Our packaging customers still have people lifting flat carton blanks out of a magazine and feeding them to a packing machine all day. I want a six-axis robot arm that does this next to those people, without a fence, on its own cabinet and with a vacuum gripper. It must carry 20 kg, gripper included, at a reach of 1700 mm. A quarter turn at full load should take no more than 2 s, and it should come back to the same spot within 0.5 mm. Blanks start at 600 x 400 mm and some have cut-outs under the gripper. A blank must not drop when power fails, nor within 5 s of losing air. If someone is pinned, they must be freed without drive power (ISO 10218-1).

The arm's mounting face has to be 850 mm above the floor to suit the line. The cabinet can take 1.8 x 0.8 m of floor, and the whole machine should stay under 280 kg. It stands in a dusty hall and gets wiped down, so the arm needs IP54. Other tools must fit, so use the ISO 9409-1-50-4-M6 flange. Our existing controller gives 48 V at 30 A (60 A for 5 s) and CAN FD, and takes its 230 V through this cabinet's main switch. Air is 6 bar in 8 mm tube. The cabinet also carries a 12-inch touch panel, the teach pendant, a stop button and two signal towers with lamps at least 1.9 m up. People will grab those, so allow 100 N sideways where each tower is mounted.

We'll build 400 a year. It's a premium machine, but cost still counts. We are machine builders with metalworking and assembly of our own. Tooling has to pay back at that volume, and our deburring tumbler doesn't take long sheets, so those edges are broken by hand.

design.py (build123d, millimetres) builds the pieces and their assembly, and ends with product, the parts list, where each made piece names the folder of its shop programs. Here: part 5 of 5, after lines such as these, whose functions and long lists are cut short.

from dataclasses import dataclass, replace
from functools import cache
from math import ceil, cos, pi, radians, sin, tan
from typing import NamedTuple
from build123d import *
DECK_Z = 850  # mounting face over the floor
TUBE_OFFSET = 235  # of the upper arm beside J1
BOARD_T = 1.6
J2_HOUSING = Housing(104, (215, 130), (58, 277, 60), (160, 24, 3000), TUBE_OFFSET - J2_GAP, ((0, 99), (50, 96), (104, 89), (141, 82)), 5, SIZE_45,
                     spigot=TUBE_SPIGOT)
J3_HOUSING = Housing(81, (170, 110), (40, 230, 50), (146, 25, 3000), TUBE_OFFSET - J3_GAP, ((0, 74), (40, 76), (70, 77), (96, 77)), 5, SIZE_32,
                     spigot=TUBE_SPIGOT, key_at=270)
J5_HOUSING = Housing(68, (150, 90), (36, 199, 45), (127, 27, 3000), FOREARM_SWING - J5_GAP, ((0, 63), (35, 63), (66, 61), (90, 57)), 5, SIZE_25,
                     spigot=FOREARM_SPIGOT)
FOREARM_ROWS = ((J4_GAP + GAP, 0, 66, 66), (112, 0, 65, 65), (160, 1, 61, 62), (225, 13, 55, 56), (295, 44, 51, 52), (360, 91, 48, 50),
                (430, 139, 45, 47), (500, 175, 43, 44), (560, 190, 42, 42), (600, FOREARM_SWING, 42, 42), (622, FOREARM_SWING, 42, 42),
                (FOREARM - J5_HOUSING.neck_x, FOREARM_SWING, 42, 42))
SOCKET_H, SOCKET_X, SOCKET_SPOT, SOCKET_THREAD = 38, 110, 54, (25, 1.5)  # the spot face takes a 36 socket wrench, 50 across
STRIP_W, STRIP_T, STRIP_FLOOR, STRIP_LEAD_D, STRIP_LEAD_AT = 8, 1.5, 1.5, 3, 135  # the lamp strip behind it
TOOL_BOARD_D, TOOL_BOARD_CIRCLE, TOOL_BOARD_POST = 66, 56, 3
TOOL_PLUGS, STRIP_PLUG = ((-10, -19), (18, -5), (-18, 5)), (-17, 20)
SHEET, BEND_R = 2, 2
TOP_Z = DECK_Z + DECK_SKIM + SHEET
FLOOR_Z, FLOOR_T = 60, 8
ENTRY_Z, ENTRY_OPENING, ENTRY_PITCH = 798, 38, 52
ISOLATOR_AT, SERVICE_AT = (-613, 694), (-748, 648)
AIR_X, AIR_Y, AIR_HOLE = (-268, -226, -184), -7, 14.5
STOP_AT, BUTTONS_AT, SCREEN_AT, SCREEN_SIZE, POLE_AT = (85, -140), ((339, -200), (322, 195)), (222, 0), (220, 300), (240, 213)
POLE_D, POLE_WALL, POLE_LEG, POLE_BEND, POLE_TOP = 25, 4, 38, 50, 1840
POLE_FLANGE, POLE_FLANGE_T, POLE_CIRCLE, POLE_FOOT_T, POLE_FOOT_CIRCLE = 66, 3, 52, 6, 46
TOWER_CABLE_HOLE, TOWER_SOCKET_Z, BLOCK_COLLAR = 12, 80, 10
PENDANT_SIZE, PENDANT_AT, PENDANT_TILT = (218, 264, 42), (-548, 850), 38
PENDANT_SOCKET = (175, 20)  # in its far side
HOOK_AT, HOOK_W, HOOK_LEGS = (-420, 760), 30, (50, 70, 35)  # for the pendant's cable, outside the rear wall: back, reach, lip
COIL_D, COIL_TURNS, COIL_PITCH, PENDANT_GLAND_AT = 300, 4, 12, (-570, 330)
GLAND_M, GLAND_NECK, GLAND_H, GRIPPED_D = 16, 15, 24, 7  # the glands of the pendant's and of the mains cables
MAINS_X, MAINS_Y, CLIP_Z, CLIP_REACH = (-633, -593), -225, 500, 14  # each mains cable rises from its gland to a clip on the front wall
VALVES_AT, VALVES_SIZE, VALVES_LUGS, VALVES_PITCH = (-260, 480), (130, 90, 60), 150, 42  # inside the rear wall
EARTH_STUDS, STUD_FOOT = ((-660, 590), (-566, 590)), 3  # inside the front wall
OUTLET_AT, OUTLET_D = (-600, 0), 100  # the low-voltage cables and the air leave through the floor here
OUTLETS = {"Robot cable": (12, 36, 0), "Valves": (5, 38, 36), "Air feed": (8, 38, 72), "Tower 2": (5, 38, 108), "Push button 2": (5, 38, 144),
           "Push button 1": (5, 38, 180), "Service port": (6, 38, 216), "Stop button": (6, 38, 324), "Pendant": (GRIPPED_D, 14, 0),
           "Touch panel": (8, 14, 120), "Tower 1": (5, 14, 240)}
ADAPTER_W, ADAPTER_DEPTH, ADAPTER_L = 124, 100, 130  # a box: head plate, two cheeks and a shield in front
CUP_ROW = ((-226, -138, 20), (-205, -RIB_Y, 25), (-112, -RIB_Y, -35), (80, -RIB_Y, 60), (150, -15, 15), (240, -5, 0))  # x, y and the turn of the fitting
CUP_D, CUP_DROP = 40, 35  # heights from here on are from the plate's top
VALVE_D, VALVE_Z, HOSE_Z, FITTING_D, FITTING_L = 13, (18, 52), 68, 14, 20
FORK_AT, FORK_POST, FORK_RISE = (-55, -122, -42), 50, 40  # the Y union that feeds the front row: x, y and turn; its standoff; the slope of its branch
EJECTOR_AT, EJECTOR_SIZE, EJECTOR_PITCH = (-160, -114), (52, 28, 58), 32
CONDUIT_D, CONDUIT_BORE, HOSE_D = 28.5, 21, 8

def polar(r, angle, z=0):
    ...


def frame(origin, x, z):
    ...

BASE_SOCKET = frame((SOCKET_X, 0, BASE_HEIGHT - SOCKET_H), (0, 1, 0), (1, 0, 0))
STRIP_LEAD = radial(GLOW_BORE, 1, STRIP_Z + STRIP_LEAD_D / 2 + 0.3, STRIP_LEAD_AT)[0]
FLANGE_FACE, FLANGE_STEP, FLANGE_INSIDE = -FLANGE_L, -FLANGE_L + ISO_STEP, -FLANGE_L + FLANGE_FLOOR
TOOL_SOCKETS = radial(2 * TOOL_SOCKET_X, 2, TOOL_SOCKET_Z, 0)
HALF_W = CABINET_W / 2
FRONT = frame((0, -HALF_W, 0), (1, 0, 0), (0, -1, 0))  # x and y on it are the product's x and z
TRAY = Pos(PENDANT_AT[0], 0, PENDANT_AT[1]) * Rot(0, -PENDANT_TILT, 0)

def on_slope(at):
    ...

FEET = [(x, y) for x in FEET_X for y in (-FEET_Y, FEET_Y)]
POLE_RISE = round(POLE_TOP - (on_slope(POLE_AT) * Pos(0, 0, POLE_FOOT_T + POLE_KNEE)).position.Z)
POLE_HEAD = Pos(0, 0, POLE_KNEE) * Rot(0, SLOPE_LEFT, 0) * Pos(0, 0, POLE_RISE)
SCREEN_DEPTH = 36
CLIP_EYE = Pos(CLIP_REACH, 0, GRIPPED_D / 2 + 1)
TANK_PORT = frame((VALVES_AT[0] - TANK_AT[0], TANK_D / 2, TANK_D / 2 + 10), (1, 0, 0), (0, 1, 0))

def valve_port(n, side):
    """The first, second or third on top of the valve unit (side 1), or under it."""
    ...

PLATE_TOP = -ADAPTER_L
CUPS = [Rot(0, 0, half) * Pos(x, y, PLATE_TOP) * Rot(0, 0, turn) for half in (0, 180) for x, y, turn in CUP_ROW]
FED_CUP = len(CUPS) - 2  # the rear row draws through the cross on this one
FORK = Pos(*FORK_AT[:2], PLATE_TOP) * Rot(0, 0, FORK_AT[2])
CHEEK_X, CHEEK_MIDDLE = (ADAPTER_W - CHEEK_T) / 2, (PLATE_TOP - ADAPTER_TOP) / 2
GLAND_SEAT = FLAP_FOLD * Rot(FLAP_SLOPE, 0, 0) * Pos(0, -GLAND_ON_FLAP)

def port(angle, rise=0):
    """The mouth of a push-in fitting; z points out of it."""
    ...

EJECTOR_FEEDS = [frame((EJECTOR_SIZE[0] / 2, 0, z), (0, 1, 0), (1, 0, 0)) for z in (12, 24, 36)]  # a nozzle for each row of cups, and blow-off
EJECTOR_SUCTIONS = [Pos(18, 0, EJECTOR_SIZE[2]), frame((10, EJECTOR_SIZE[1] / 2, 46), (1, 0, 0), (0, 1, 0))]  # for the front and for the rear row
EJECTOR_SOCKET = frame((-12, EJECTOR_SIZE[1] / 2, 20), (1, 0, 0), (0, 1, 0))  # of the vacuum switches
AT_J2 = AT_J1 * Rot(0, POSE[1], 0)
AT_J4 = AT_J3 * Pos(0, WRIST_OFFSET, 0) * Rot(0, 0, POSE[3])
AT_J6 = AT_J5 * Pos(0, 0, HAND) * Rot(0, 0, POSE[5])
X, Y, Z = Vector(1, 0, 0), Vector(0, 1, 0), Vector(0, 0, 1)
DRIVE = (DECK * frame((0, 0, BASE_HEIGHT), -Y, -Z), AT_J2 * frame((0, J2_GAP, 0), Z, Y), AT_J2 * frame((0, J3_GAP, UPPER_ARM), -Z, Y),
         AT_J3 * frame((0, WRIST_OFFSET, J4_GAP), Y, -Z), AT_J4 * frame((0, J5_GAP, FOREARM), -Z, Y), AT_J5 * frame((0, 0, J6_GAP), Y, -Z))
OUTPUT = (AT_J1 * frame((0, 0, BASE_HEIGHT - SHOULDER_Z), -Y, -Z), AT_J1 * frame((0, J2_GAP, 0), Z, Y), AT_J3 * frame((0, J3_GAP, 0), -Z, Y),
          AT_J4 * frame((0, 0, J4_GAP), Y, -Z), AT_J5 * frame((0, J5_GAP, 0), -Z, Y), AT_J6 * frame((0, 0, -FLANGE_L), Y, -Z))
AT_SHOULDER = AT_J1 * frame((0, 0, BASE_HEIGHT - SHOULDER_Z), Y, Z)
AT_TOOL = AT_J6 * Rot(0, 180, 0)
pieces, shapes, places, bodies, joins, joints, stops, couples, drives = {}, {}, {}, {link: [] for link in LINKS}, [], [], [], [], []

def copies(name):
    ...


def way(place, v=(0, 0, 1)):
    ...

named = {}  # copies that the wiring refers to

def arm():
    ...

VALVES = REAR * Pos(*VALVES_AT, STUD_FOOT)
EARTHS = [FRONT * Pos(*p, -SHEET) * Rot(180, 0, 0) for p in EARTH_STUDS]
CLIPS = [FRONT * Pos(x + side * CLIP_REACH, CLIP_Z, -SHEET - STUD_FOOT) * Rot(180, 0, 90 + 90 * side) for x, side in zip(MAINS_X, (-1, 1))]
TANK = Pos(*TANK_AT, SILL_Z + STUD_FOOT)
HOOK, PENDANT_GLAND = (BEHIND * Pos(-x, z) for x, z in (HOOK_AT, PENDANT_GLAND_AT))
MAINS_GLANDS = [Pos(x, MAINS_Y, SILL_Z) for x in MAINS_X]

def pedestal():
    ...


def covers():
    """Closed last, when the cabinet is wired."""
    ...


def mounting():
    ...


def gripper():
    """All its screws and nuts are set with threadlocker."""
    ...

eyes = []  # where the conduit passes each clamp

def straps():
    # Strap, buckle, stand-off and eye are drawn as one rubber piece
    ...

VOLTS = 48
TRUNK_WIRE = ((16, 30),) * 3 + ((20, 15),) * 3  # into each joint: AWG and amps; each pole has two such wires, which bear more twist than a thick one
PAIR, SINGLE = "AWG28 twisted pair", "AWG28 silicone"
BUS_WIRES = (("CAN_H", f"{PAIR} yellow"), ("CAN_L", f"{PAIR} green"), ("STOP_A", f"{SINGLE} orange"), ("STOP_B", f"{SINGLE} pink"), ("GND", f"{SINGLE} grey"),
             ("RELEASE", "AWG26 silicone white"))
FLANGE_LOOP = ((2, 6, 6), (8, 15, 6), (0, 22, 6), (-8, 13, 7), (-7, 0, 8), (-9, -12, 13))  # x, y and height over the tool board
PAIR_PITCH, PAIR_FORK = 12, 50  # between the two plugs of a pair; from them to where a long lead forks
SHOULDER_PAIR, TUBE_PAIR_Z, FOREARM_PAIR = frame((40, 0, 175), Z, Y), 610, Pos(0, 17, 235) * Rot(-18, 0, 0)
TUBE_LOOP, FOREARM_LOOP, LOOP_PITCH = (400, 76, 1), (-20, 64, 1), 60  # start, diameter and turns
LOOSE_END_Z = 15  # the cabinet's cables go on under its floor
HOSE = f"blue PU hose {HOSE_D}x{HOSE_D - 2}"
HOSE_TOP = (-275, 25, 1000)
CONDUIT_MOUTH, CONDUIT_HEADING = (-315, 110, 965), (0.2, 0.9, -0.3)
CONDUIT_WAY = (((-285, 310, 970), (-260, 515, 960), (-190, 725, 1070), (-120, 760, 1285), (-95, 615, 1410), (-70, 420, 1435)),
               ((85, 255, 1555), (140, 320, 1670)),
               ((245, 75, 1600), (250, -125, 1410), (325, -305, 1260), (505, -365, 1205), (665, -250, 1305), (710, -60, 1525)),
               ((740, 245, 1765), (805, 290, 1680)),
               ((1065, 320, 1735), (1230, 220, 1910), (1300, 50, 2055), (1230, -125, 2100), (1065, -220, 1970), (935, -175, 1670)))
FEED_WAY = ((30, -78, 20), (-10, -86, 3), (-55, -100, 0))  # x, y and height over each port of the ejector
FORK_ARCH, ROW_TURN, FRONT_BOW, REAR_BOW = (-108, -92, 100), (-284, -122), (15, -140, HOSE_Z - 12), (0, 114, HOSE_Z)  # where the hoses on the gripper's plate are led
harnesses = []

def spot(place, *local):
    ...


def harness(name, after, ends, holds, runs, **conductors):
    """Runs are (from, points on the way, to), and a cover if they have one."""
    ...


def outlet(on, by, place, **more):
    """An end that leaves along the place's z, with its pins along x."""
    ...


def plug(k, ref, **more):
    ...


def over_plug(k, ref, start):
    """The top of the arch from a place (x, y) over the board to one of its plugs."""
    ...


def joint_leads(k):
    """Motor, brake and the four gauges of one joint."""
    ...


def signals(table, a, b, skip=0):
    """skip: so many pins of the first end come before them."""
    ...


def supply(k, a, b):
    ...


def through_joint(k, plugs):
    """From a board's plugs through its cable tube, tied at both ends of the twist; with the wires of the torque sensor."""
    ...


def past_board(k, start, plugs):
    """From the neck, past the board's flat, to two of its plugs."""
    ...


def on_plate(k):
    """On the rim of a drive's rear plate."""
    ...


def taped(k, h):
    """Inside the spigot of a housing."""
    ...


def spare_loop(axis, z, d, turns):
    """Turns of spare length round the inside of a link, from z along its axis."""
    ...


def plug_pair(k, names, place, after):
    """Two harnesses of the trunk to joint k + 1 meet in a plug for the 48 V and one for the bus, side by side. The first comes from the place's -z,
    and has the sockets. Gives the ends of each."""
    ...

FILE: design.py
def arm_wiring():
    leaving, arriving = {"power out": "J2", "bus out": "J6"}, {"power in": "J1", "bus in": "J5"}
    for k in range(6):
        joint_leads(k)

    def inlet(k):
        return {name: plug(k, ref) for name, ref in arriving.items()}

    def trunk(k, a="out", b="in"):
        return supply(k, f"power {a}", f"power {b}") + signals(BUS_WIRES, f"bus {a}", f"bus {b}")

    def to_pair(start, *points):
        return [(start, list(points), end) for end in ("power pair", "bus pair")]

    def breakout(place, z, body):
        return {"breakout": {"at": spot(place, 0, 0, z), "along": way(place), "body": body}}

    socket = outlet("Base socket-1", "lead", DRIVE[0] * BASE_SOCKET * Pos(0, 0, -14) * Rot(180, 0, 0))
    harness("Base", "Base socket-1", {"socket": socket, **inlet(0)}, {},
            [("socket", [over_plug(0, ref, (SOCKET_X / 2, 0))], name) for name, ref in arriving.items()],
            wires=supply(0, "socket", "power in") + signals(BUS_WIRES, "socket", "bus in", 2))

    # Each joint is wired, tied and taped on the bench. Where a closed link comes between two of them, their leads meet in a plug pair.
    # In the shoulder it is plugged through the cap's opening, once J2 is on.
    near, far = plug_pair(1, ("J1 outlet", "J2 inlet"), AT_SHOULDER * SHOULDER_PAIR, "@J2 joint")
    ends, holds, runs, wires = through_joint(0, {**leaving, "lamp": "J8"})
    harness("J1 outlet", named["J1", "bar"], ends | near | {"light ring": {"board": "Lamp board-1", "ref": "J1"}}, holds,
            [*runs, *to_pair("J1 output tie", spot(AT_SHOULDER * SHOULDER_PAIR, -25, 0, -45)),
             ("J1 output tie", [spot(AT_SHOULDER, -15, 25, 150), spot(AT_SHOULDER, -45, 0, 175)], "light ring")],
            wires=trunk(1, b="pair") + wires + signals((("AUX>+48V", f"{SINGLE} red"), ("LAMP", f"{SINGLE} black")), "lamp", "light ring"))
    ends, holds, runs, wires = through_joint(1, arriving)
    harness("J2 inlet", named["J2", "bar"], ends | far, holds, [*runs, *to_pair("J2 output tie", spot(AT_SHOULDER * SHOULDER_PAIR, -25, 0, 50))],
            wires=trunk(1, "pair") + wires)

    # The lead of J2 reaches out of the tube, and is plugged while J3 is held off; its spare length then lies in a loop in the tube.
    axis = AT_J2 * Pos(0, TUBE_OFFSET, 0)
    pair = axis * Pos(0, 0, TUBE_PAIR_Z)
    near, far = plug_pair(2, ("J2 outlet", "J3 inlet"), pair, "@J3 joint")
    harness("J2 outlet", named["J2", "bar"], {name: plug(1, ref) for name, ref in leaving.items()} | near,
            {"J2 plate": on_plate(1), "neck": taped(1, J2_HOUSING), **breakout(pair, -PAIR_FORK, "upper arm")},
            [*past_board(1, "J2 plate", leaving), ("J2 plate", [], "neck", "braid"), ("neck", spare_loop(axis, *TUBE_LOOP), "breakout", "braid"),
             *to_pair("breakout")], wires=trunk(2, b="pair"))
    harness("J3 inlet", named["J3", "bar"], inlet(2) | far, {"neck": taped(2, J3_HOUSING), "J3 plate": on_plate(2)},
            [*past_board(2, "J3 plate", arriving), ("neck", [], "J3 plate", "braid"), *to_pair("neck")], wires=trunk(2, "pair"))

    for name, k, plugs in (("Elbow", 2, leaving | {"power out": "J9"}), ("Wrist", 4, leaving)):
        ends, holds, runs, wires = through_joint(k, plugs)
        harness(name, f"@J{k + 2} joint", ends | inlet(k + 1), holds, runs + past_board(k + 1, f"J{k + 1} output tie", arriving), wires=trunk(k + 1) + wires)

    # The lead of J5 goes down the forearm ahead of it, and reaches out of the root. It is plugged while the forearm is held off J4;
    # its spare length then lies in a loop in the forearm.
    pair = AT_J4 * FOREARM_PAIR
    near, far = plug_pair(4, ("J4 outlet", "J5 inlet"), pair, "@forearm")
    ends, holds, runs, wires = through_joint(3, leaving)
    harness("J4 outlet", named["J4", "bar"], ends | near, holds, [*runs, *to_pair("J4 output tie")], wires=trunk(4, b="pair") + wires)
    (z0, y0, *_), (z1, y1, *_) = FOREARM_ROWS[5:7]
    loop = spare_loop(AT_J4 * frame((0, y0, z0), X, (0, y1 - y0, z1 - z0)), *FOREARM_LOOP)
    harness("J5 inlet", named["J5", "bar"], inlet(4) | far, {"neck": taped(4, J5_HOUSING), "J5 plate": on_plate(4), **breakout(pair, PAIR_FORK, "forearm")},
            [*past_board(4, "J5 plate", arriving), ("neck", [], "J5 plate", "braid"),
             ("breakout", [*loop, *(spot(AT_J4, 0, y, z) for z, y, _, _ in FOREARM_ROWS[7:9])], "neck", "braid"), *to_pair("breakout")], wires=trunk(4, "pair"))

    ends, holds, runs, wires = through_joint(5, {"bus out": "J6"})
    top = FLANGE_INSIDE + TOOL_BOARD_POST + BOARD_T
    # The last run lies in a loop, so that it is plugged in while the flange is held off.
    loop = [spot(OUTPUT[5], x, y, top + z) for x, y, z in FLANGE_LOOP]
    harness("Flange", named["J6", "bar"], ends | {"tool": {"board": "Tool board-1", "ref": "J1"}}, holds, [*runs, ("J6 output tie", loop, "tool")],
            wires=wires + signals(BUS_WIRES[:2], "bus out", "tool") + [[net, f"bus out.{n}", f"tool.{n}", f"AWG26 silicone {colour}", 0.6]
                                                                       for n, (net, colour) in zip((7, 8, 5, 9), [("NEXT>+48V", "red")] * 2 + [("GND", "black")] * 2)])
    lead = OUTPUT[5] * STRIP_LEAD * Rot(180, 0, 0)
    harness("Lamp strip", "Tool board-1", {"strip": outlet("Lamp strip-1", "lead", lead * Rot(0, 0, 90)),
                                           "plug": {"board": "Tool board-1", "ref": "J4", "fitted_in_place": True}}, {},
            [("strip", [spot(lead, 0, 0, 10), spot(OUTPUT[5], polar(30, STRIP_LEAD_AT, top + 13))], "plug")],
            wires=[[net, f"strip.{pin}", f"plug.{pin}", f"{SINGLE} {colour}", 0.07] for pin, (net, colour) in enumerate((("STRIP", "red"), ("GLOW", "black")), 1)])
    for n, (place, (x, y)) in enumerate(zip(TOOL_SOCKETS, TOOL_PLUGS[1:])):
        nets = [*(f"{kind}{3 * n + i}" for kind in ("IN", "OUT") for i in (1, 2, 3)), f"TOOL{n + 1}", "GND"]
        harness(f"Tool socket {n + 1}", "Tool board-1", {"socket": outlet(f"Tool socket-{n + 1}", "lead", OUTPUT[5] * place * Pos(0, 0, -9) * Rot(180, 0, 0),
                pitch=0.4), "plug": {"board": "Tool board-1", "ref": f"J{n + 2}", "fitted_in_place": True}}, {},
                [("socket", [spot(OUTPUT[5], 1.3 * x, 0.7 * y, top + 13)], "plug")],
                wires=[[net, f"socket.{pin}", f"plug.{pin}", f"AWG28 silicone {colour}", 1 if pin > 6 else 0.3]
                       for pin, (net, colour) in enumerate(zip(nets, ("white", "brown", "green", "yellow", "grey", "pink", "red", "blue")), 1)])


def through_floor(name):
    """A cable's open end, its hold in the floor, and the run between them."""
    _, r, angle = OUTLETS[name]
    at = Vector(OUTLET_AT) + polar(r, angle)
    return {"outside": {"by": "open", "at": at + Z * LOOSE_END_Z, "out": Z}}, {"floor": {"by": "Cable outlet-1", "at": at + Z * (FLOOR_Z + FLOOR_T / 2),
                                                                                         "along": Z}}, [("floor", [], "outside")]


def cabinet_wiring():
    """Each device's cable leaves through the floor, for the controller."""
    entry, down, back, last = FRONT * Pos(0, ENTRY_Z - 8, -SHEET - 6), Rot(180, 0, 0), -SHEET - BLOCK_COLLAR, "Pendant stop-1"
    devices = [("Stop button", "Stop guard block-1", "lead", on_slope(STOP_AT) * Pos(0, 0, back - 38) * down, "4x0.5 cable", []),
               *[(f"Push button {n}", f"Push button block-{n}", "lead", on_slope(place) * Pos(0, 0, back - 30) * down, "2x0.5 cable", [])
                 for n, place in enumerate(BUTTONS_AT, 1)],
               ("Touch panel", "Touch panel-1", "lead", on_slope(SCREEN_AT) * Pos(0, 0, -SCREEN_DEPTH) * down, "2x0.75 and data cable", []),
               ("Service port", "Service port block-1", "lead", FRONT * Pos(*SERVICE_AT, back - 22) * down, "Cat6", []),
               ("Valves", "Valve unit-1", "M12 8", VALVES * valve_port(3, -1), "6x0.25 cable", [Vector(-290, 170, 290), Vector(-500, 50, 220)]),
               ("Air feed", "Valve unit-1", "fitting", VALVES * valve_port(1, -1), HOSE, [Vector(-355, 195, 330), Vector(-540, 80, 240)])]
    for n, side in enumerate((-1, 1), 1):
        root = on_slope((POLE_AT[0], side * POLE_AT[1])) * Pos(0, 0, POLE_FOOT_T)
        devices.append((f"Tower {n}", f"Tower stem-{n}", "M8 4", root * POLE_HEAD * Pos(0, 0, POLE_FLANGE_T + TOWER_SOCKET_Z) * down, "4x0.25 cable",
                        [spot(root * POLE_HEAD, 0, 0, 30 - POLE_RISE), spot(root, 0, 0, POLE_LEG / 2), spot(root, 0, 0, -40), Vector(-690, side * 130, 590),
                         Vector(-620, side * 50, 400)]))
    for name, on, by, place, kind, points in devices:
        ends, holds, runs = through_floor(name)
        after = on.replace("stem", "base") if name.startswith("Tower") else last
        harness(name, after, {"device": outlet(on, by, place, **({"fitted_in_place": True} if by.startswith("M8") else {})), **ends}, holds,
                [("device", points, "floor"), *runs], cables=[{"kind": kind, "d": OUTLETS[name][0], "from": "device", "to": "outside"}])

    # The pendant's cable hangs in loops on the hook, and comes off it with the pendant.
    (ends, holds, runs), r, (x, z) = through_floor("Pendant"), COIL_D / 2, PENDANT_SOCKET
    socket = TRAY * frame((x, PENDANT_SIZE[1] / 2, z), X, Y)
    coil = [spot(HOOK, polar(r, -30 * k, COIL_PITCH * (COIL_TURNS + 1 - k / 12)) + Y * (GRIPPED_D / 2 + 1 - r)) for k in range(12 * COIL_TURNS + 1)]
    holds["gland"] = {"by": "Cable gland-3", "at": spot(PENDANT_GLAND, 0, 0, GLAND_H / 2), "along": Y}
    harness("Pendant", last, {"device": outlet("Pendant-1", "M12 8", socket, fitted_in_place=True), **ends}, holds,
            [("device", [spot(socket, 0, 0, 110) - Z * 20, spot(HOOK, r - 20, 0, HOOK_LEGS[1] - 5), *coil, spot(PENDANT_GLAND, 0, 70, 80)], "gland"),
             ("gland", [spot(PENDANT_GLAND, 0, -40, -130)], "floor"), *runs], cables=[{"kind": "pendant cable", "d": GRIPPED_D, "from": "device", "to": "outside"}])

    for n, (name, side, nets) in enumerate((("Mains in", -1, ("L", "N", "PE")), ("Mains out", 1, ("L1", "N1", "PE")))):
        cores, eye = list(zip(nets, ("brown", "blue", "green-yellow"))), (CLIPS[n] * CLIP_EYE).position
        ends = {"outside": {"by": "open", "at": Vector(MAINS_X[n], MAINS_Y, LOOSE_END_Z), "out": Z}, "strip": {"by": "strip", "at": eye + Z * 40, "along": Z},
                "switch": outlet("Isolator block-1", "ferrule", FRONT * Pos(*ISOLATOR_AT) * frame((side * 13, -25, back - 35), X, -Y), pitch=10),
                "earth": {"on": f"Weld stud-{n + 1}", "by": "ring M6", "at": spot(EARTHS[n], 0, 0, STUD_FOOT), "out": Z, "row": Y}}
        holds = {"clip": {"by": f"Cable clip-{n + 1}", "at": eye, "along": Z},
                 "gland": {"by": f"Cable gland-{n + 1}", "at": spot(MAINS_GLANDS[n], 0, 0, GLAND_H / 2), "along": Z}}
        harness(name, last, ends, holds, [("switch", [], "strip"), ("earth", [], "strip"), ("strip", [], "clip"), ("clip", [], "gland"), ("gland", [], "outside")],
                cables=[{"kind": "3x1.5 cable", "d": GRIPPED_D, "from": "outside", "to": "strip",
                         "cores": [[net, str(pin), str(pin), colour, 10 * (net != "PE")] for pin, (net, colour) in enumerate(cores, 1)]}],
                wires=[[net, f"strip.{pin}", end, f"1.5 mm2 {colour}", 10 * (net != "PE")]
                       for pin, ((net, colour), end) in enumerate(zip(cores, ("switch.1", "switch.2", "earth.1")), 1)])

    ends, holds, runs = through_floor("Robot cable")
    foot = {"on": "Base socket-1", "drawn": "Base plug-1", "by": "M23", "amps": TRUNK_WIRE[0][1], "at": spot(DRIVE[0] * BASE_SOCKET, 0, 0, 80), "out": -Y}
    harness("Robot cable", "Base plug-1", {"arm": foot, **ends}, {"entry": {"by": "Cable entry-1", "at": entry.position, "along": Y}, **holds},
            [("arm", [Vector(0, -HALF_W - 55, DECK_Z - 8)], "entry"), ("entry", [Vector(-60, -80, 740), Vector(-420, -30, 520)], "floor"), *runs],
            cables=[{"kind": "robot cable", "d": OUTLETS["Robot cable"][0], "from": "arm", "to": "outside", "amps": TRUNK_WIRE[0][1]}])


def air_lines():
    """Each valve feeds the ejector by a hose in the corrugated conduit; the ejector draws from two rows of cups."""
    def hose(a, b):
        return {"kind": HOSE, "d": HOSE_D, "from": a, "to": b}

    for n, x in enumerate(AIR_X, 1):
        ends = {"valve": outlet("Valve unit-1", "fitting", VALVES * valve_port(n, 1)),
                "union": outlet(f"Air union-{n}", "fitting", Pos(x, AIR_Y, TOP_Z - 18) * Rot(180, 0, 0))}
        harness(f"Valve hose {n}", "Pendant stop-1", ends, {}, [("valve", [Vector(x - 17, 100, 680)], "union")], cables=[hose("valve", "union")])

    ends = {"valve": outlet("Valve unit-1", "fitting", VALVES * valve_port(2, -1)), "tank": outlet("Air tank-1", "fitting", TANK * TANK_PORT)}
    harness("Tank hose", "Pendant stop-1", ends, {}, [("valve", [Vector(VALVES_AT[0], 190, 220)], "tank")], cables=[hose("valve", "tank")])

    plate = AT_TOOL * Pos(0, 0, PLATE_TOP)
    ends = {"socket": outlet("Tool socket-1", "M8 8", OUTPUT[5] * TOOL_SOCKETS[0] * Pos(0, 0, 6)),
            "ejector": outlet("Ejector-1", "M8 4", plate * Pos(*EJECTOR_AT) * EJECTOR_SOCKET)}
    holds = {"tape": {"by": "tape", "on": "Adapter cheek-2", "at": spot(AT_TOOL, -CHEEK_X, ADAPTER_DEPTH / 2 + 2.5, CHEEK_MIDDLE), "along": way(AT_TOOL)}}
    harness("Vacuum switches", None, ends, holds, [("socket", [spot(AT_TOOL, -12, 112, 8), spot(AT_TOOL, -42, 72, -20)], "tape"),
                                                   ("tape", [spot(plate, -80, 38, 18), spot(plate, -150, -25, 16)], "ejector")],
            cables=[{"kind": "4x0.25 sensor cable", "d": 4.5, "from": "socket", "to": "ejector", "amps": 0.1}])

    ends = {f"union {n}": outlet(f"Air union-{n}", "fitting", Pos(x, AIR_Y, TOP_Z + 12)) for n, x in enumerate(AIR_X, 1)}
    ends |= {f"ejector {n}": outlet("Ejector-1", "fitting", plate * Pos(*EJECTOR_AT) * feed) for n, feed in enumerate(EJECTOR_FEEDS, 1)}
    holds = {"mouth": {"at": CONDUIT_MOUTH, "along": CONDUIT_HEADING},
             **{name: {"by": name, "at": place.position, "along": way(place)} for name, place in eyes},
             "gland": {"by": "Conduit gland-1", "at": spot(AT_TOOL * GLAND_SEAT, 0, 0, 24), "along": way(AT_TOOL * GLAND_SEAT)}}
    runs = [(f"union {n}", [Vector(x - 8, AIR_Y + 8, TOP_Z + 90), Vector(HOSE_TOP) + X * 14 * (n - 2)], "mouth") for n, x in enumerate(AIR_X, 1)]
    runs += [(a, points, b, f"conduit {CONDUIT_BORE}") for a, points, b in zip(holds, CONDUIT_WAY, list(holds)[1:])]
    runs += [("gland", [spot(AT_TOOL * GLAND_SEAT, 0, 0, -30), *[spot(plate, x, y, feed.position.Z + z) for x, y, z in FEED_WAY]], f"ejector {n}")
             for n, feed in enumerate(EJECTOR_FEEDS, 1)]
    harness("Air supply", None, ends, holds, runs, cables=[hose(f"union {n}", f"ejector {n}") for n in (1, 2, 3)])

    # Each row is a chain of short hoses, which turns back to its outer cup.
    def cup(k, angle):
        return outlet(named["fitting", k], "fitting", AT_TOOL * CUPS[k] * port(angle))

    def fork(*mouth):
        return outlet("Y union-1", "fitting", AT_TOOL * FORK * port(*mouth))

    front, rear = (outlet("Ejector-1", "fitting", plate * Pos(*EJECTOR_AT) * suction) for suction in EJECTOR_SUCTIONS)
    links = [(front, [spot(plate, *FORK_ARCH)], fork(180, FORK_RISE)), (rear, [], cup(FED_CUP, 90))]
    for first, side in ((0, 1), (len(CUP_ROW), -1)):
        links += [(cup(first, 180), [spot(plate, side * ROW_TURN[0], side * ROW_TURN[1], HOSE_Z)], cup(first + 1, 180)),
                  *[(cup(first + k, 0), [], cup(first + k + 1, 180)) for k in (1, 3, 4)]]
    links += [(cup(2, 0), [], fork(180)), (fork(0), [spot(plate, *FRONT_BOW)], cup(3, 180)), (cup(len(CUP_ROW) + 2, 0), [spot(plate, *REAR_BOW)], cup(len(CUP_ROW) + 3, 180))]
    for n, (source, points, target) in enumerate(links, 1):
        harness(f"Vacuum {n}", None, {"source": source, "cup": target}, {}, [("source", points, "cup")], cables=[hose("source", "cup")])


def flows():
    """The passages between the hoses: compressed air through a union in the roof, and suction through a cup and its holder."""
    holder = AT_TOOL * CUPS[0]
    return [{"of": "air", "bar": 6, "in": [AIR_X[0], AIR_Y, TOP_Z - 16], "out": [AIR_X[0], AIR_Y, TOP_Z + 10], "bore": 4},
            {"of": "air", "bar": 0.8, "in": list(spot(holder, 0, 0, 4 - CUP_DROP)), "out": list(spot(holder * port(180), 0, 0, -2)), "bore": 4}]


def wiring():
    arm_wiring()
    cabinet_wiring()
    air_lines()
    return harnesses


if __name__ == "__main__":
    order = [*pedestal(), arm(), *mounting(), *gripper(), *straps(), *covers()]
    assembly = Compound(children=[
        *copies("Floor plate"),  # Floor plate
        *copies("Column"),  # Column
        *copies("Deck plate"),  # Deck plate
        *copies("Front wall"),  # Front wall
        *copies("Rear wall"),  # Rear wall
        *copies("End frame"),  # End frame
        *copies("Roof"),  # Roof
        *copies("Pendant tray"),  # Pendant tray
        *copies("Gusset"),  # Gusset
        *copies("Holder plate"),  # Holder plate
        *copies("Front rail"),  # Front rail
        *copies("Rear rail"),  # Rear rail
        *copies("Gutter"),  # Gutter
        *copies("Cable hook"),  # Cable hook
        *copies("Cable outlet"),  # Cable outlet
        *copies("Clinch nut M5"),  # Clinch nut M5
        *copies("Clinch standoff M5"),  # Clinch standoff M5
        *copies("Weld stud"),  # Weld stud
        *copies("Button screw M5x8"),  # Button screw M5x8
        *copies("Cable gland"),  # Cable gland
        *copies("Cable gland nut"),  # Cable gland nut
        *copies("Cable clip"),  # Cable clip
        *copies("Nut M6"),  # Nut M6
        *copies("Foot"),  # Foot
        *copies("Nut M16"),  # Nut M16
        *copies("Pole"),  # Pole
        *copies("Pole foot"),  # Pole foot
        *copies("Pole flange"),  # Pole flange
        *copies("Tower base"),  # Tower base
        *copies("Tower stem"),  # Tower stem
        *copies("Tower lens green"),  # Tower lens green
        *copies("Tower lens orange"),  # Tower lens orange
        *copies("Tower lens red"),  # Tower lens red
        *copies("Grommet 12x3"),  # Grommet 12x3
        *copies("Grommet 12x8"),  # Grommet 12x8
        *copies("Button screw M6x16"),  # Button screw M6x16
        *copies("Cap screw M4x16"),  # Cap screw M4x16
        *copies("Nut M4"),  # Nut M4
        *copies("Stop guard"),  # Stop guard
        *copies("Stop guard block"),  # Stop guard block
        *copies("Stop knob"),  # Stop knob
        *copies("Isolator"),  # Isolator
        *copies("Isolator block"),  # Isolator block
        *copies("Isolator knob"),  # Isolator knob
        *copies("Service port"),  # Service port
        *copies("Service port block"),  # Service port block
        *copies("Push button"),  # Push button
        *copies("Push button block"),  # Push button block
        *copies("Touch panel"),  # Touch panel
        *copies("Touch panel glass"),  # Touch panel glass
        *copies("Touch panel clamp"),  # Touch panel clamp
        *copies("Cap screw M4x10"),  # Cap screw M4x10
        *copies("Air union"),  # Air union
        *copies("Air union nut"),  # Air union nut
        *copies("Valve unit"),  # Valve unit
        *copies("Air tank"),  # Air tank
        *copies("Cable entry"),  # Cable entry
        *copies("Button screw M5x10"),  # Button screw M5x10
        *copies("Pendant"),  # Pendant
        *copies("Pendant glass"),  # Pendant glass
        *copies("Pendant stop collar"),  # Pendant stop collar
        *copies("Pendant stop"),  # Pendant stop
        *copies("Base"),  # Base
        *copies("Base socket"),  # Base socket
        *copies("Shoulder housing"),  # Shoulder housing
        *copies("J2 housing"),  # J2 housing
        *copies("J3 housing"),  # J3 housing
        *copies("Elbow housing"),  # Elbow housing
        *copies("J5 housing"),  # J5 housing
        *copies("Wrist housing"),  # Wrist housing
        *copies("Rotor shaft 45"),  # Rotor shaft 45
        *copies("Rotor 45 fast"),  # Rotor 45 fast
        *copies("Ball bearing 6807 inner ring"),  # Ball bearing 6807 inner ring
        *copies("Ball bearing 6807 outer ring"),  # Ball bearing 6807 outer ring
        *copies("Motor carrier 45"),  # Motor carrier 45
        *copies("Stator 45 fast"),  # Stator 45 fast
        *copies("Shaft seal large"),  # Shaft seal large
        *copies("Wave spring large"),  # Wave spring large
        *copies("Retaining ring shaft 35"),  # Retaining ring shaft 35
        *copies("Retaining ring bore 47"),  # Retaining ring bore 47
        *copies("Rear plate 45"),  # Rear plate 45
        *copies("Brake magnet 45"),  # Brake magnet 45
        *copies("Brake disc 45"),  # Brake disc 45
        *copies("Brake hub 45"),  # Brake hub 45
        *copies("Output encoder ring large"),  # Output encoder ring large
        *copies("Motor encoder ring large"),  # Motor encoder ring large
        *copies("Set screw M2.5x6"),  # Set screw M2.5x6
        *copies("Set screw M3x4"),  # Set screw M3x4
        *copies("Ball bearing 6705 inner ring"),  # Ball bearing 6705 inner ring
        *copies("Ball bearing 6705 outer ring"),  # Ball bearing 6705 outer ring
        *copies("Wave generator 45"),  # Wave generator 45
        *copies("Tube seal large"),  # Tube seal large
        *copies("Circular spline 45"),  # Circular spline 45
        *copies("Output bearing 45 outer ring"),  # Output bearing 45 outer ring
        *copies("Output bearing 45 inner ring"),  # Output bearing 45 inner ring
        *copies("Flexspline 45"),  # Flexspline 45
        *copies("Torque sensor 45"),  # Torque sensor 45
        *copies("Cable tube 45"),  # Cable tube 45
        *copies("Strain gauge"),  # Strain gauge
        *copies("Amplifier board"),  # Amplifier board

        *copies("Drive board large"),  # Drive board large
        *copies("Tie bracket large"),  # Tie bracket large
        *copies("Dowel 4x10"),  # Dowel 4x10
        *copies("Cap screw M12x20"),  # Cap screw M12x20
        *copies("Cap screw M3x12"),  # Cap screw M3x12
        *copies("Cap screw M4x20"),  # Cap screw M4x20
        *copies("Standoff M3x38"),  # Standoff M3x38
        *copies("Dowel 6x12"),  # Dowel 6x12
        *copies("Cap screw M6x35"),  # Cap screw M6x35
        *copies("Cap screw M8x20"),  # Cap screw M8x20
        *copies("Board spacer"),  # Board spacer
        *copies("Tie bar"),  # Tie bar
        *copies("Standoff M3x80 long stud"),  # Standoff M3x80 long stud
        *copies("Cap screw M3x6"),  # Cap screw M3x6
        *copies("Heat bridge"),  # Heat bridge
        *copies("Thermal pad"),  # Thermal pad
        *copies("Cap screw M3x30"),  # Cap screw M3x30
        *copies("Standoff M3x15"),  # Standoff M3x15
        *copies("Cap screw M3x8"),  # Cap screw M3x8
        *copies("Rotor shaft 45 long"),  # Rotor shaft 45 long
        *copies("Rotor 45"),  # Rotor 45
        *copies("Motor carrier 45 long"),  # Motor carrier 45 long
        *copies("Stator 45"),  # Stator 45
        *copies("Cable tube 45 long"),  # Cable tube 45 long
        *copies("Standoff M3x15 long stud"),  # Standoff M3x15 long stud
        *copies("Rotor shaft 32"),  # Rotor shaft 32
        *copies("Rotor 32"),  # Rotor 32
        *copies("Motor carrier 32"),  # Motor carrier 32
        *copies("Stator 32"),  # Stator 32
        *copies("Rear plate 32"),  # Rear plate 32
        *copies("Brake magnet 32"),  # Brake magnet 32
        *copies("Brake disc 32"),  # Brake disc 32
        *copies("Brake hub 32"),  # Brake hub 32
        *copies("Wave generator 32"),  # Wave generator 32
        *copies("Circular spline 32"),  # Circular spline 32
        *copies("Output bearing 32 outer ring"),  # Output bearing 32 outer ring
        *copies("Output bearing 32 inner ring"),  # Output bearing 32 inner ring
        *copies("Flexspline 32"),  # Flexspline 32
        *copies("Torque sensor 32"),  # Torque sensor 32
        *copies("Cable tube 32"),  # Cable tube 32
        *copies("Cap screw M8x16"),  # Cap screw M8x16
        *copies("Cap screw M5x30"),  # Cap screw M5x30
        *copies("Cap screw M6x16"),  # Cap screw M6x16
        *copies("Rotor shaft 25"),  # Rotor shaft 25
        *copies("Rotor 25"),  # Rotor 25
        *copies("Ball bearing 6805 inner ring"),  # Ball bearing 6805 inner ring
        *copies("Ball bearing 6805 outer ring"),  # Ball bearing 6805 outer ring
        *copies("Motor carrier 25"),  # Motor carrier 25
        *copies("Stator 25"),  # Stator 25
        *copies("Shaft seal small"),  # Shaft seal small
        *copies("Wave spring small"),  # Wave spring small
        *copies("Retaining ring shaft 25"),  # Retaining ring shaft 25
        *copies("Retaining ring bore 37"),  # Retaining ring bore 37
        *copies("Rear plate 25"),  # Rear plate 25
        *copies("Brake magnet 25"),  # Brake magnet 25
        *copies("Brake disc 25"),  # Brake disc 25
        *copies("Brake hub 25"),  # Brake hub 25
        *copies("Output encoder ring small"),  # Output encoder ring small
        *copies("Motor encoder ring small"),  # Motor encoder ring small
        *copies("Ball bearing 6703 inner ring"),  # Ball bearing 6703 inner ring
        *copies("Ball bearing 6703 outer ring"),  # Ball bearing 6703 outer ring
        *copies("Wave generator 25"),  # Wave generator 25
        *copies("Tube seal small"),  # Tube seal small
        *copies("Circular spline 25"),  # Circular spline 25
        *copies("Output bearing 25 outer ring"),  # Output bearing 25 outer ring
        *copies("Output bearing 25 inner ring"),  # Output bearing 25 inner ring
        *copies("Flexspline 25"),  # Flexspline 25
        *copies("Torque sensor 25"),  # Torque sensor 25
        *copies("Cable tube 25"),  # Cable tube 25
        *copies("Drive board small"),  # Drive board small
        *copies("Tie bracket small"),  # Tie bracket small
        *copies("Cap screw M3x16"),  # Cap screw M3x16
        *copies("Cap screw M6x12"),  # Cap screw M6x12
        *copies("Standoff M3x33"),  # Standoff M3x33
        *copies("Cap screw M4x25"),  # Cap screw M4x25
        *copies("Cap screw M5x16"),  # Cap screw M5x16
        *copies("Standoff M3x50 long stud"),  # Standoff M3x50 long stud
        *copies("Rotor shaft 20"),  # Rotor shaft 20
        *copies("Rotor 20"),  # Rotor 20
        *copies("Motor carrier 20"),  # Motor carrier 20
        *copies("Stator 20"),  # Stator 20
        *copies("Rear plate 20"),  # Rear plate 20
        *copies("Brake magnet 20"),  # Brake magnet 20
        *copies("Brake disc 20"),  # Brake disc 20
        *copies("Brake hub 20"),  # Brake hub 20
        *copies("Wave generator 20"),  # Wave generator 20
        *copies("Circular spline 20"),  # Circular spline 20
        *copies("Output bearing 20 outer ring"),  # Output bearing 20 outer ring
        *copies("Output bearing 20 inner ring"),  # Output bearing 20 inner ring
        *copies("Flexspline 20"),  # Flexspline 20
        *copies("Torque sensor 20"),  # Torque sensor 20
        *copies("Cable tube 20"),  # Cable tube 20
        *copies("Cap screw M5x10"),  # Cap screw M5x10
        *copies("Cap screw M3x20"),  # Cap screw M3x20
        *copies("Cap screw M4x12"),  # Cap screw M4x12
        *copies("Standoff M3x6 long stud"),  # Standoff M3x6 long stud
        *copies("Cap screw M3x5"),  # Cap screw M3x5
        *copies("Upper arm tube"),  # Upper arm tube
        *copies("Forearm"),  # Forearm
        *copies("Tool flange"),  # Tool flange
        *copies("Flange light ring"),  # Flange light ring
        *copies("Tool board"),  # Tool board
        *copies("Tool socket"),  # Tool socket
        *copies("Lamp strip"),  # Lamp strip
        *copies("Shoulder light ring"),  # Shoulder light ring
        *copies("Light ring lid"),  # Light ring lid
        *copies("Lamp board"),  # Lamp board
        *copies("Base cover"),  # Base cover
        *copies("Countersunk screw M6x16"),  # Countersunk screw M6x16
        *copies("Gap band 45"),  # Gap band 45
        *copies("Countersunk screw M5x16"),  # Countersunk screw M5x16
        *copies("Gap band 32"),  # Gap band 32
        *copies("Countersunk screw M4x12"),  # Countersunk screw M4x12
        *copies("Gap band 25"),  # Gap band 25
        *copies("Gap band 25 silver"),  # Gap band 25 silver
        *copies("Gap band 20"),  # Gap band 20
        *copies("Cap screw M3x10"),  # Cap screw M3x10
        *copies("Cap screw M4x40"),  # Cap screw M4x40
        *copies("Tube collar"),  # Tube collar
        *copies("Button screw M3x6"),  # Button screw M3x6
        *copies("Wrist collar"),  # Wrist collar
        *copies("Shoulder gasket"),  # Shoulder gasket
        *copies("Shoulder cap"),  # Shoulder cap
        *copies("Button screw M3x8"),  # Button screw M3x8
        *copies("Tapping screw 2.9x9.5"),  # Tapping screw 2.9x9.5
        *copies("J2 gasket"),  # J2 gasket
        *copies("J2 cap"),  # J2 cap
        *copies("J3 gasket"),  # J3 gasket
        *copies("J3 cap"),  # J3 cap
        *copies("Elbow gasket"),  # Elbow gasket
        *copies("Elbow cap"),  # Elbow cap
        *copies("J5 gasket"),  # J5 gasket
        *copies("J5 cap"),  # J5 cap
        *copies("Wrist gasket"),  # Wrist gasket
        *copies("Wrist cap"),  # Wrist cap
        *copies("Countersunk screw M3x8"),  # Countersunk screw M3x8
        *copies("Dowel 8x20"),  # Dowel 8x20
        *copies("Base plug"),  # Base plug
        *copies("Cap screw M12x35"),  # Cap screw M12x35
        *copies("Gripper adapter"),  # Gripper adapter
        *copies("Adapter cheek"),  # Adapter cheek
        *copies("Adapter shield"),  # Adapter shield
        *copies("Gripper plate"),  # Gripper plate
        *copies("Conduit bracket"),  # Conduit bracket
        *copies("Bumper"),  # Bumper
        *copies("Cup stem"),  # Cup stem
        *copies("Suction cup"),  # Suction cup
        *copies("Flow valve"),  # Flow valve
        *copies("Cup elbow"),  # Cup elbow
        *copies("Nut M10"),  # Nut M10
        *copies("Cup tee"),  # Cup tee
        *copies("Cup cross"),  # Cup cross
        *copies("Y union"),  # Y union
        *copies("Standoff M5x50 long stud"),  # Standoff M5x50 long stud
        *copies("Nut M5"),  # Nut M5
        *copies("Ejector"),  # Ejector
        *copies("Bumper tie"),  # Bumper tie
        *copies("Conduit gland"),  # Conduit gland
        *copies("Conduit gland button"),  # Conduit gland button
        *copies("Conduit gland nut"),  # Conduit gland nut
        *copies("Button screw M4x10"),  # Button screw M4x10
        *copies("Button screw M4x16"),  # Button screw M4x16
        *copies("Lower tube strap"),  # Lower tube strap
        *copies("Upper tube strap"),  # Upper tube strap
        *copies("Forearm strap"),  # Forearm strap
        *copies("Wrist strap"),  # Wrist strap
        *copies("Standoff M5x10"),  # Standoff M5x10
        *copies("Name plate"),  # Name plate
        *copies("Long panel gasket"),  # Long panel gasket
        *copies("Long panel"),  # Long panel
        *copies("Short panel gasket"),  # Short panel gasket
        *copies("Short panel"),  # Short panel
        *copies("End cover"),  # End cover
        *copies("Door gasket"),  # Door gasket
        *copies("Door lock"),  # Door lock
        *copies("Door lock nut"),  # Door lock nut
        *copies("Door lock insert"),  # Door lock insert
        *copies("Door lock cam"),  # Door lock cam
        *copies("Button screw M6x10"),  # Button screw M6x10
        *copies("Hinge pin half"),  # Hinge pin half
        *copies("Hinge socket half"),  # Hinge socket half
    ])

    product = {
        "name": "Collaborative arm, 20 kg and 1700 mm, with vacuum gripper on a pedestal",
        "yearly": 400,
        "pieces": pieces,
        "bodies": bodies,
        "joins": joins,
        "joints": joints,
        "stops": stops,
        "couples": couples,
        "drives": drives,
        # The rated 20 kg include the gripper; here they come on top of it
        "tools": [{"on": "Tool flange-1", "at": AT_J6.position, "payload_kg": 20}],
        "harnesses": wiring(),
        "order": order,
        "stands": False,
        "mounted": [f"Foot-{k + 1}" for k in range(len(FEET))],  # anchored to the floor
        "show": [{"move": {"J2": -12, "J3": -8, "J5": 20}, "seconds": 1},
                 {"move": {"J1": -75, "J6": 90}, "seconds": 1.5},
                 {"move": {"J2": 22, "J3": -14, "J5": -8}, "seconds": 1},
                 {"move": {"J2": -15, "J3": -35, "J4": 60, "J5": 10, "J6": -120}, "seconds": 2},
                 {"move": {"J1": 0, "J2": 0, "J3": 0, "J4": 0, "J5": 0, "J6": 0}, "seconds": 1.8}],
        # Mass: the arm's 75 kg, and an estimate of 170 kg for pedestal and gripper.
        # Volts and sealing are the arm's; the pedestal also carries 230 V to the controller
        "spec": {"grams": 245000, "volts": VOLTS, "ip": 54, "mates": [["Tool flange-1", "PCD 50"]], "flows": flows()},
    }
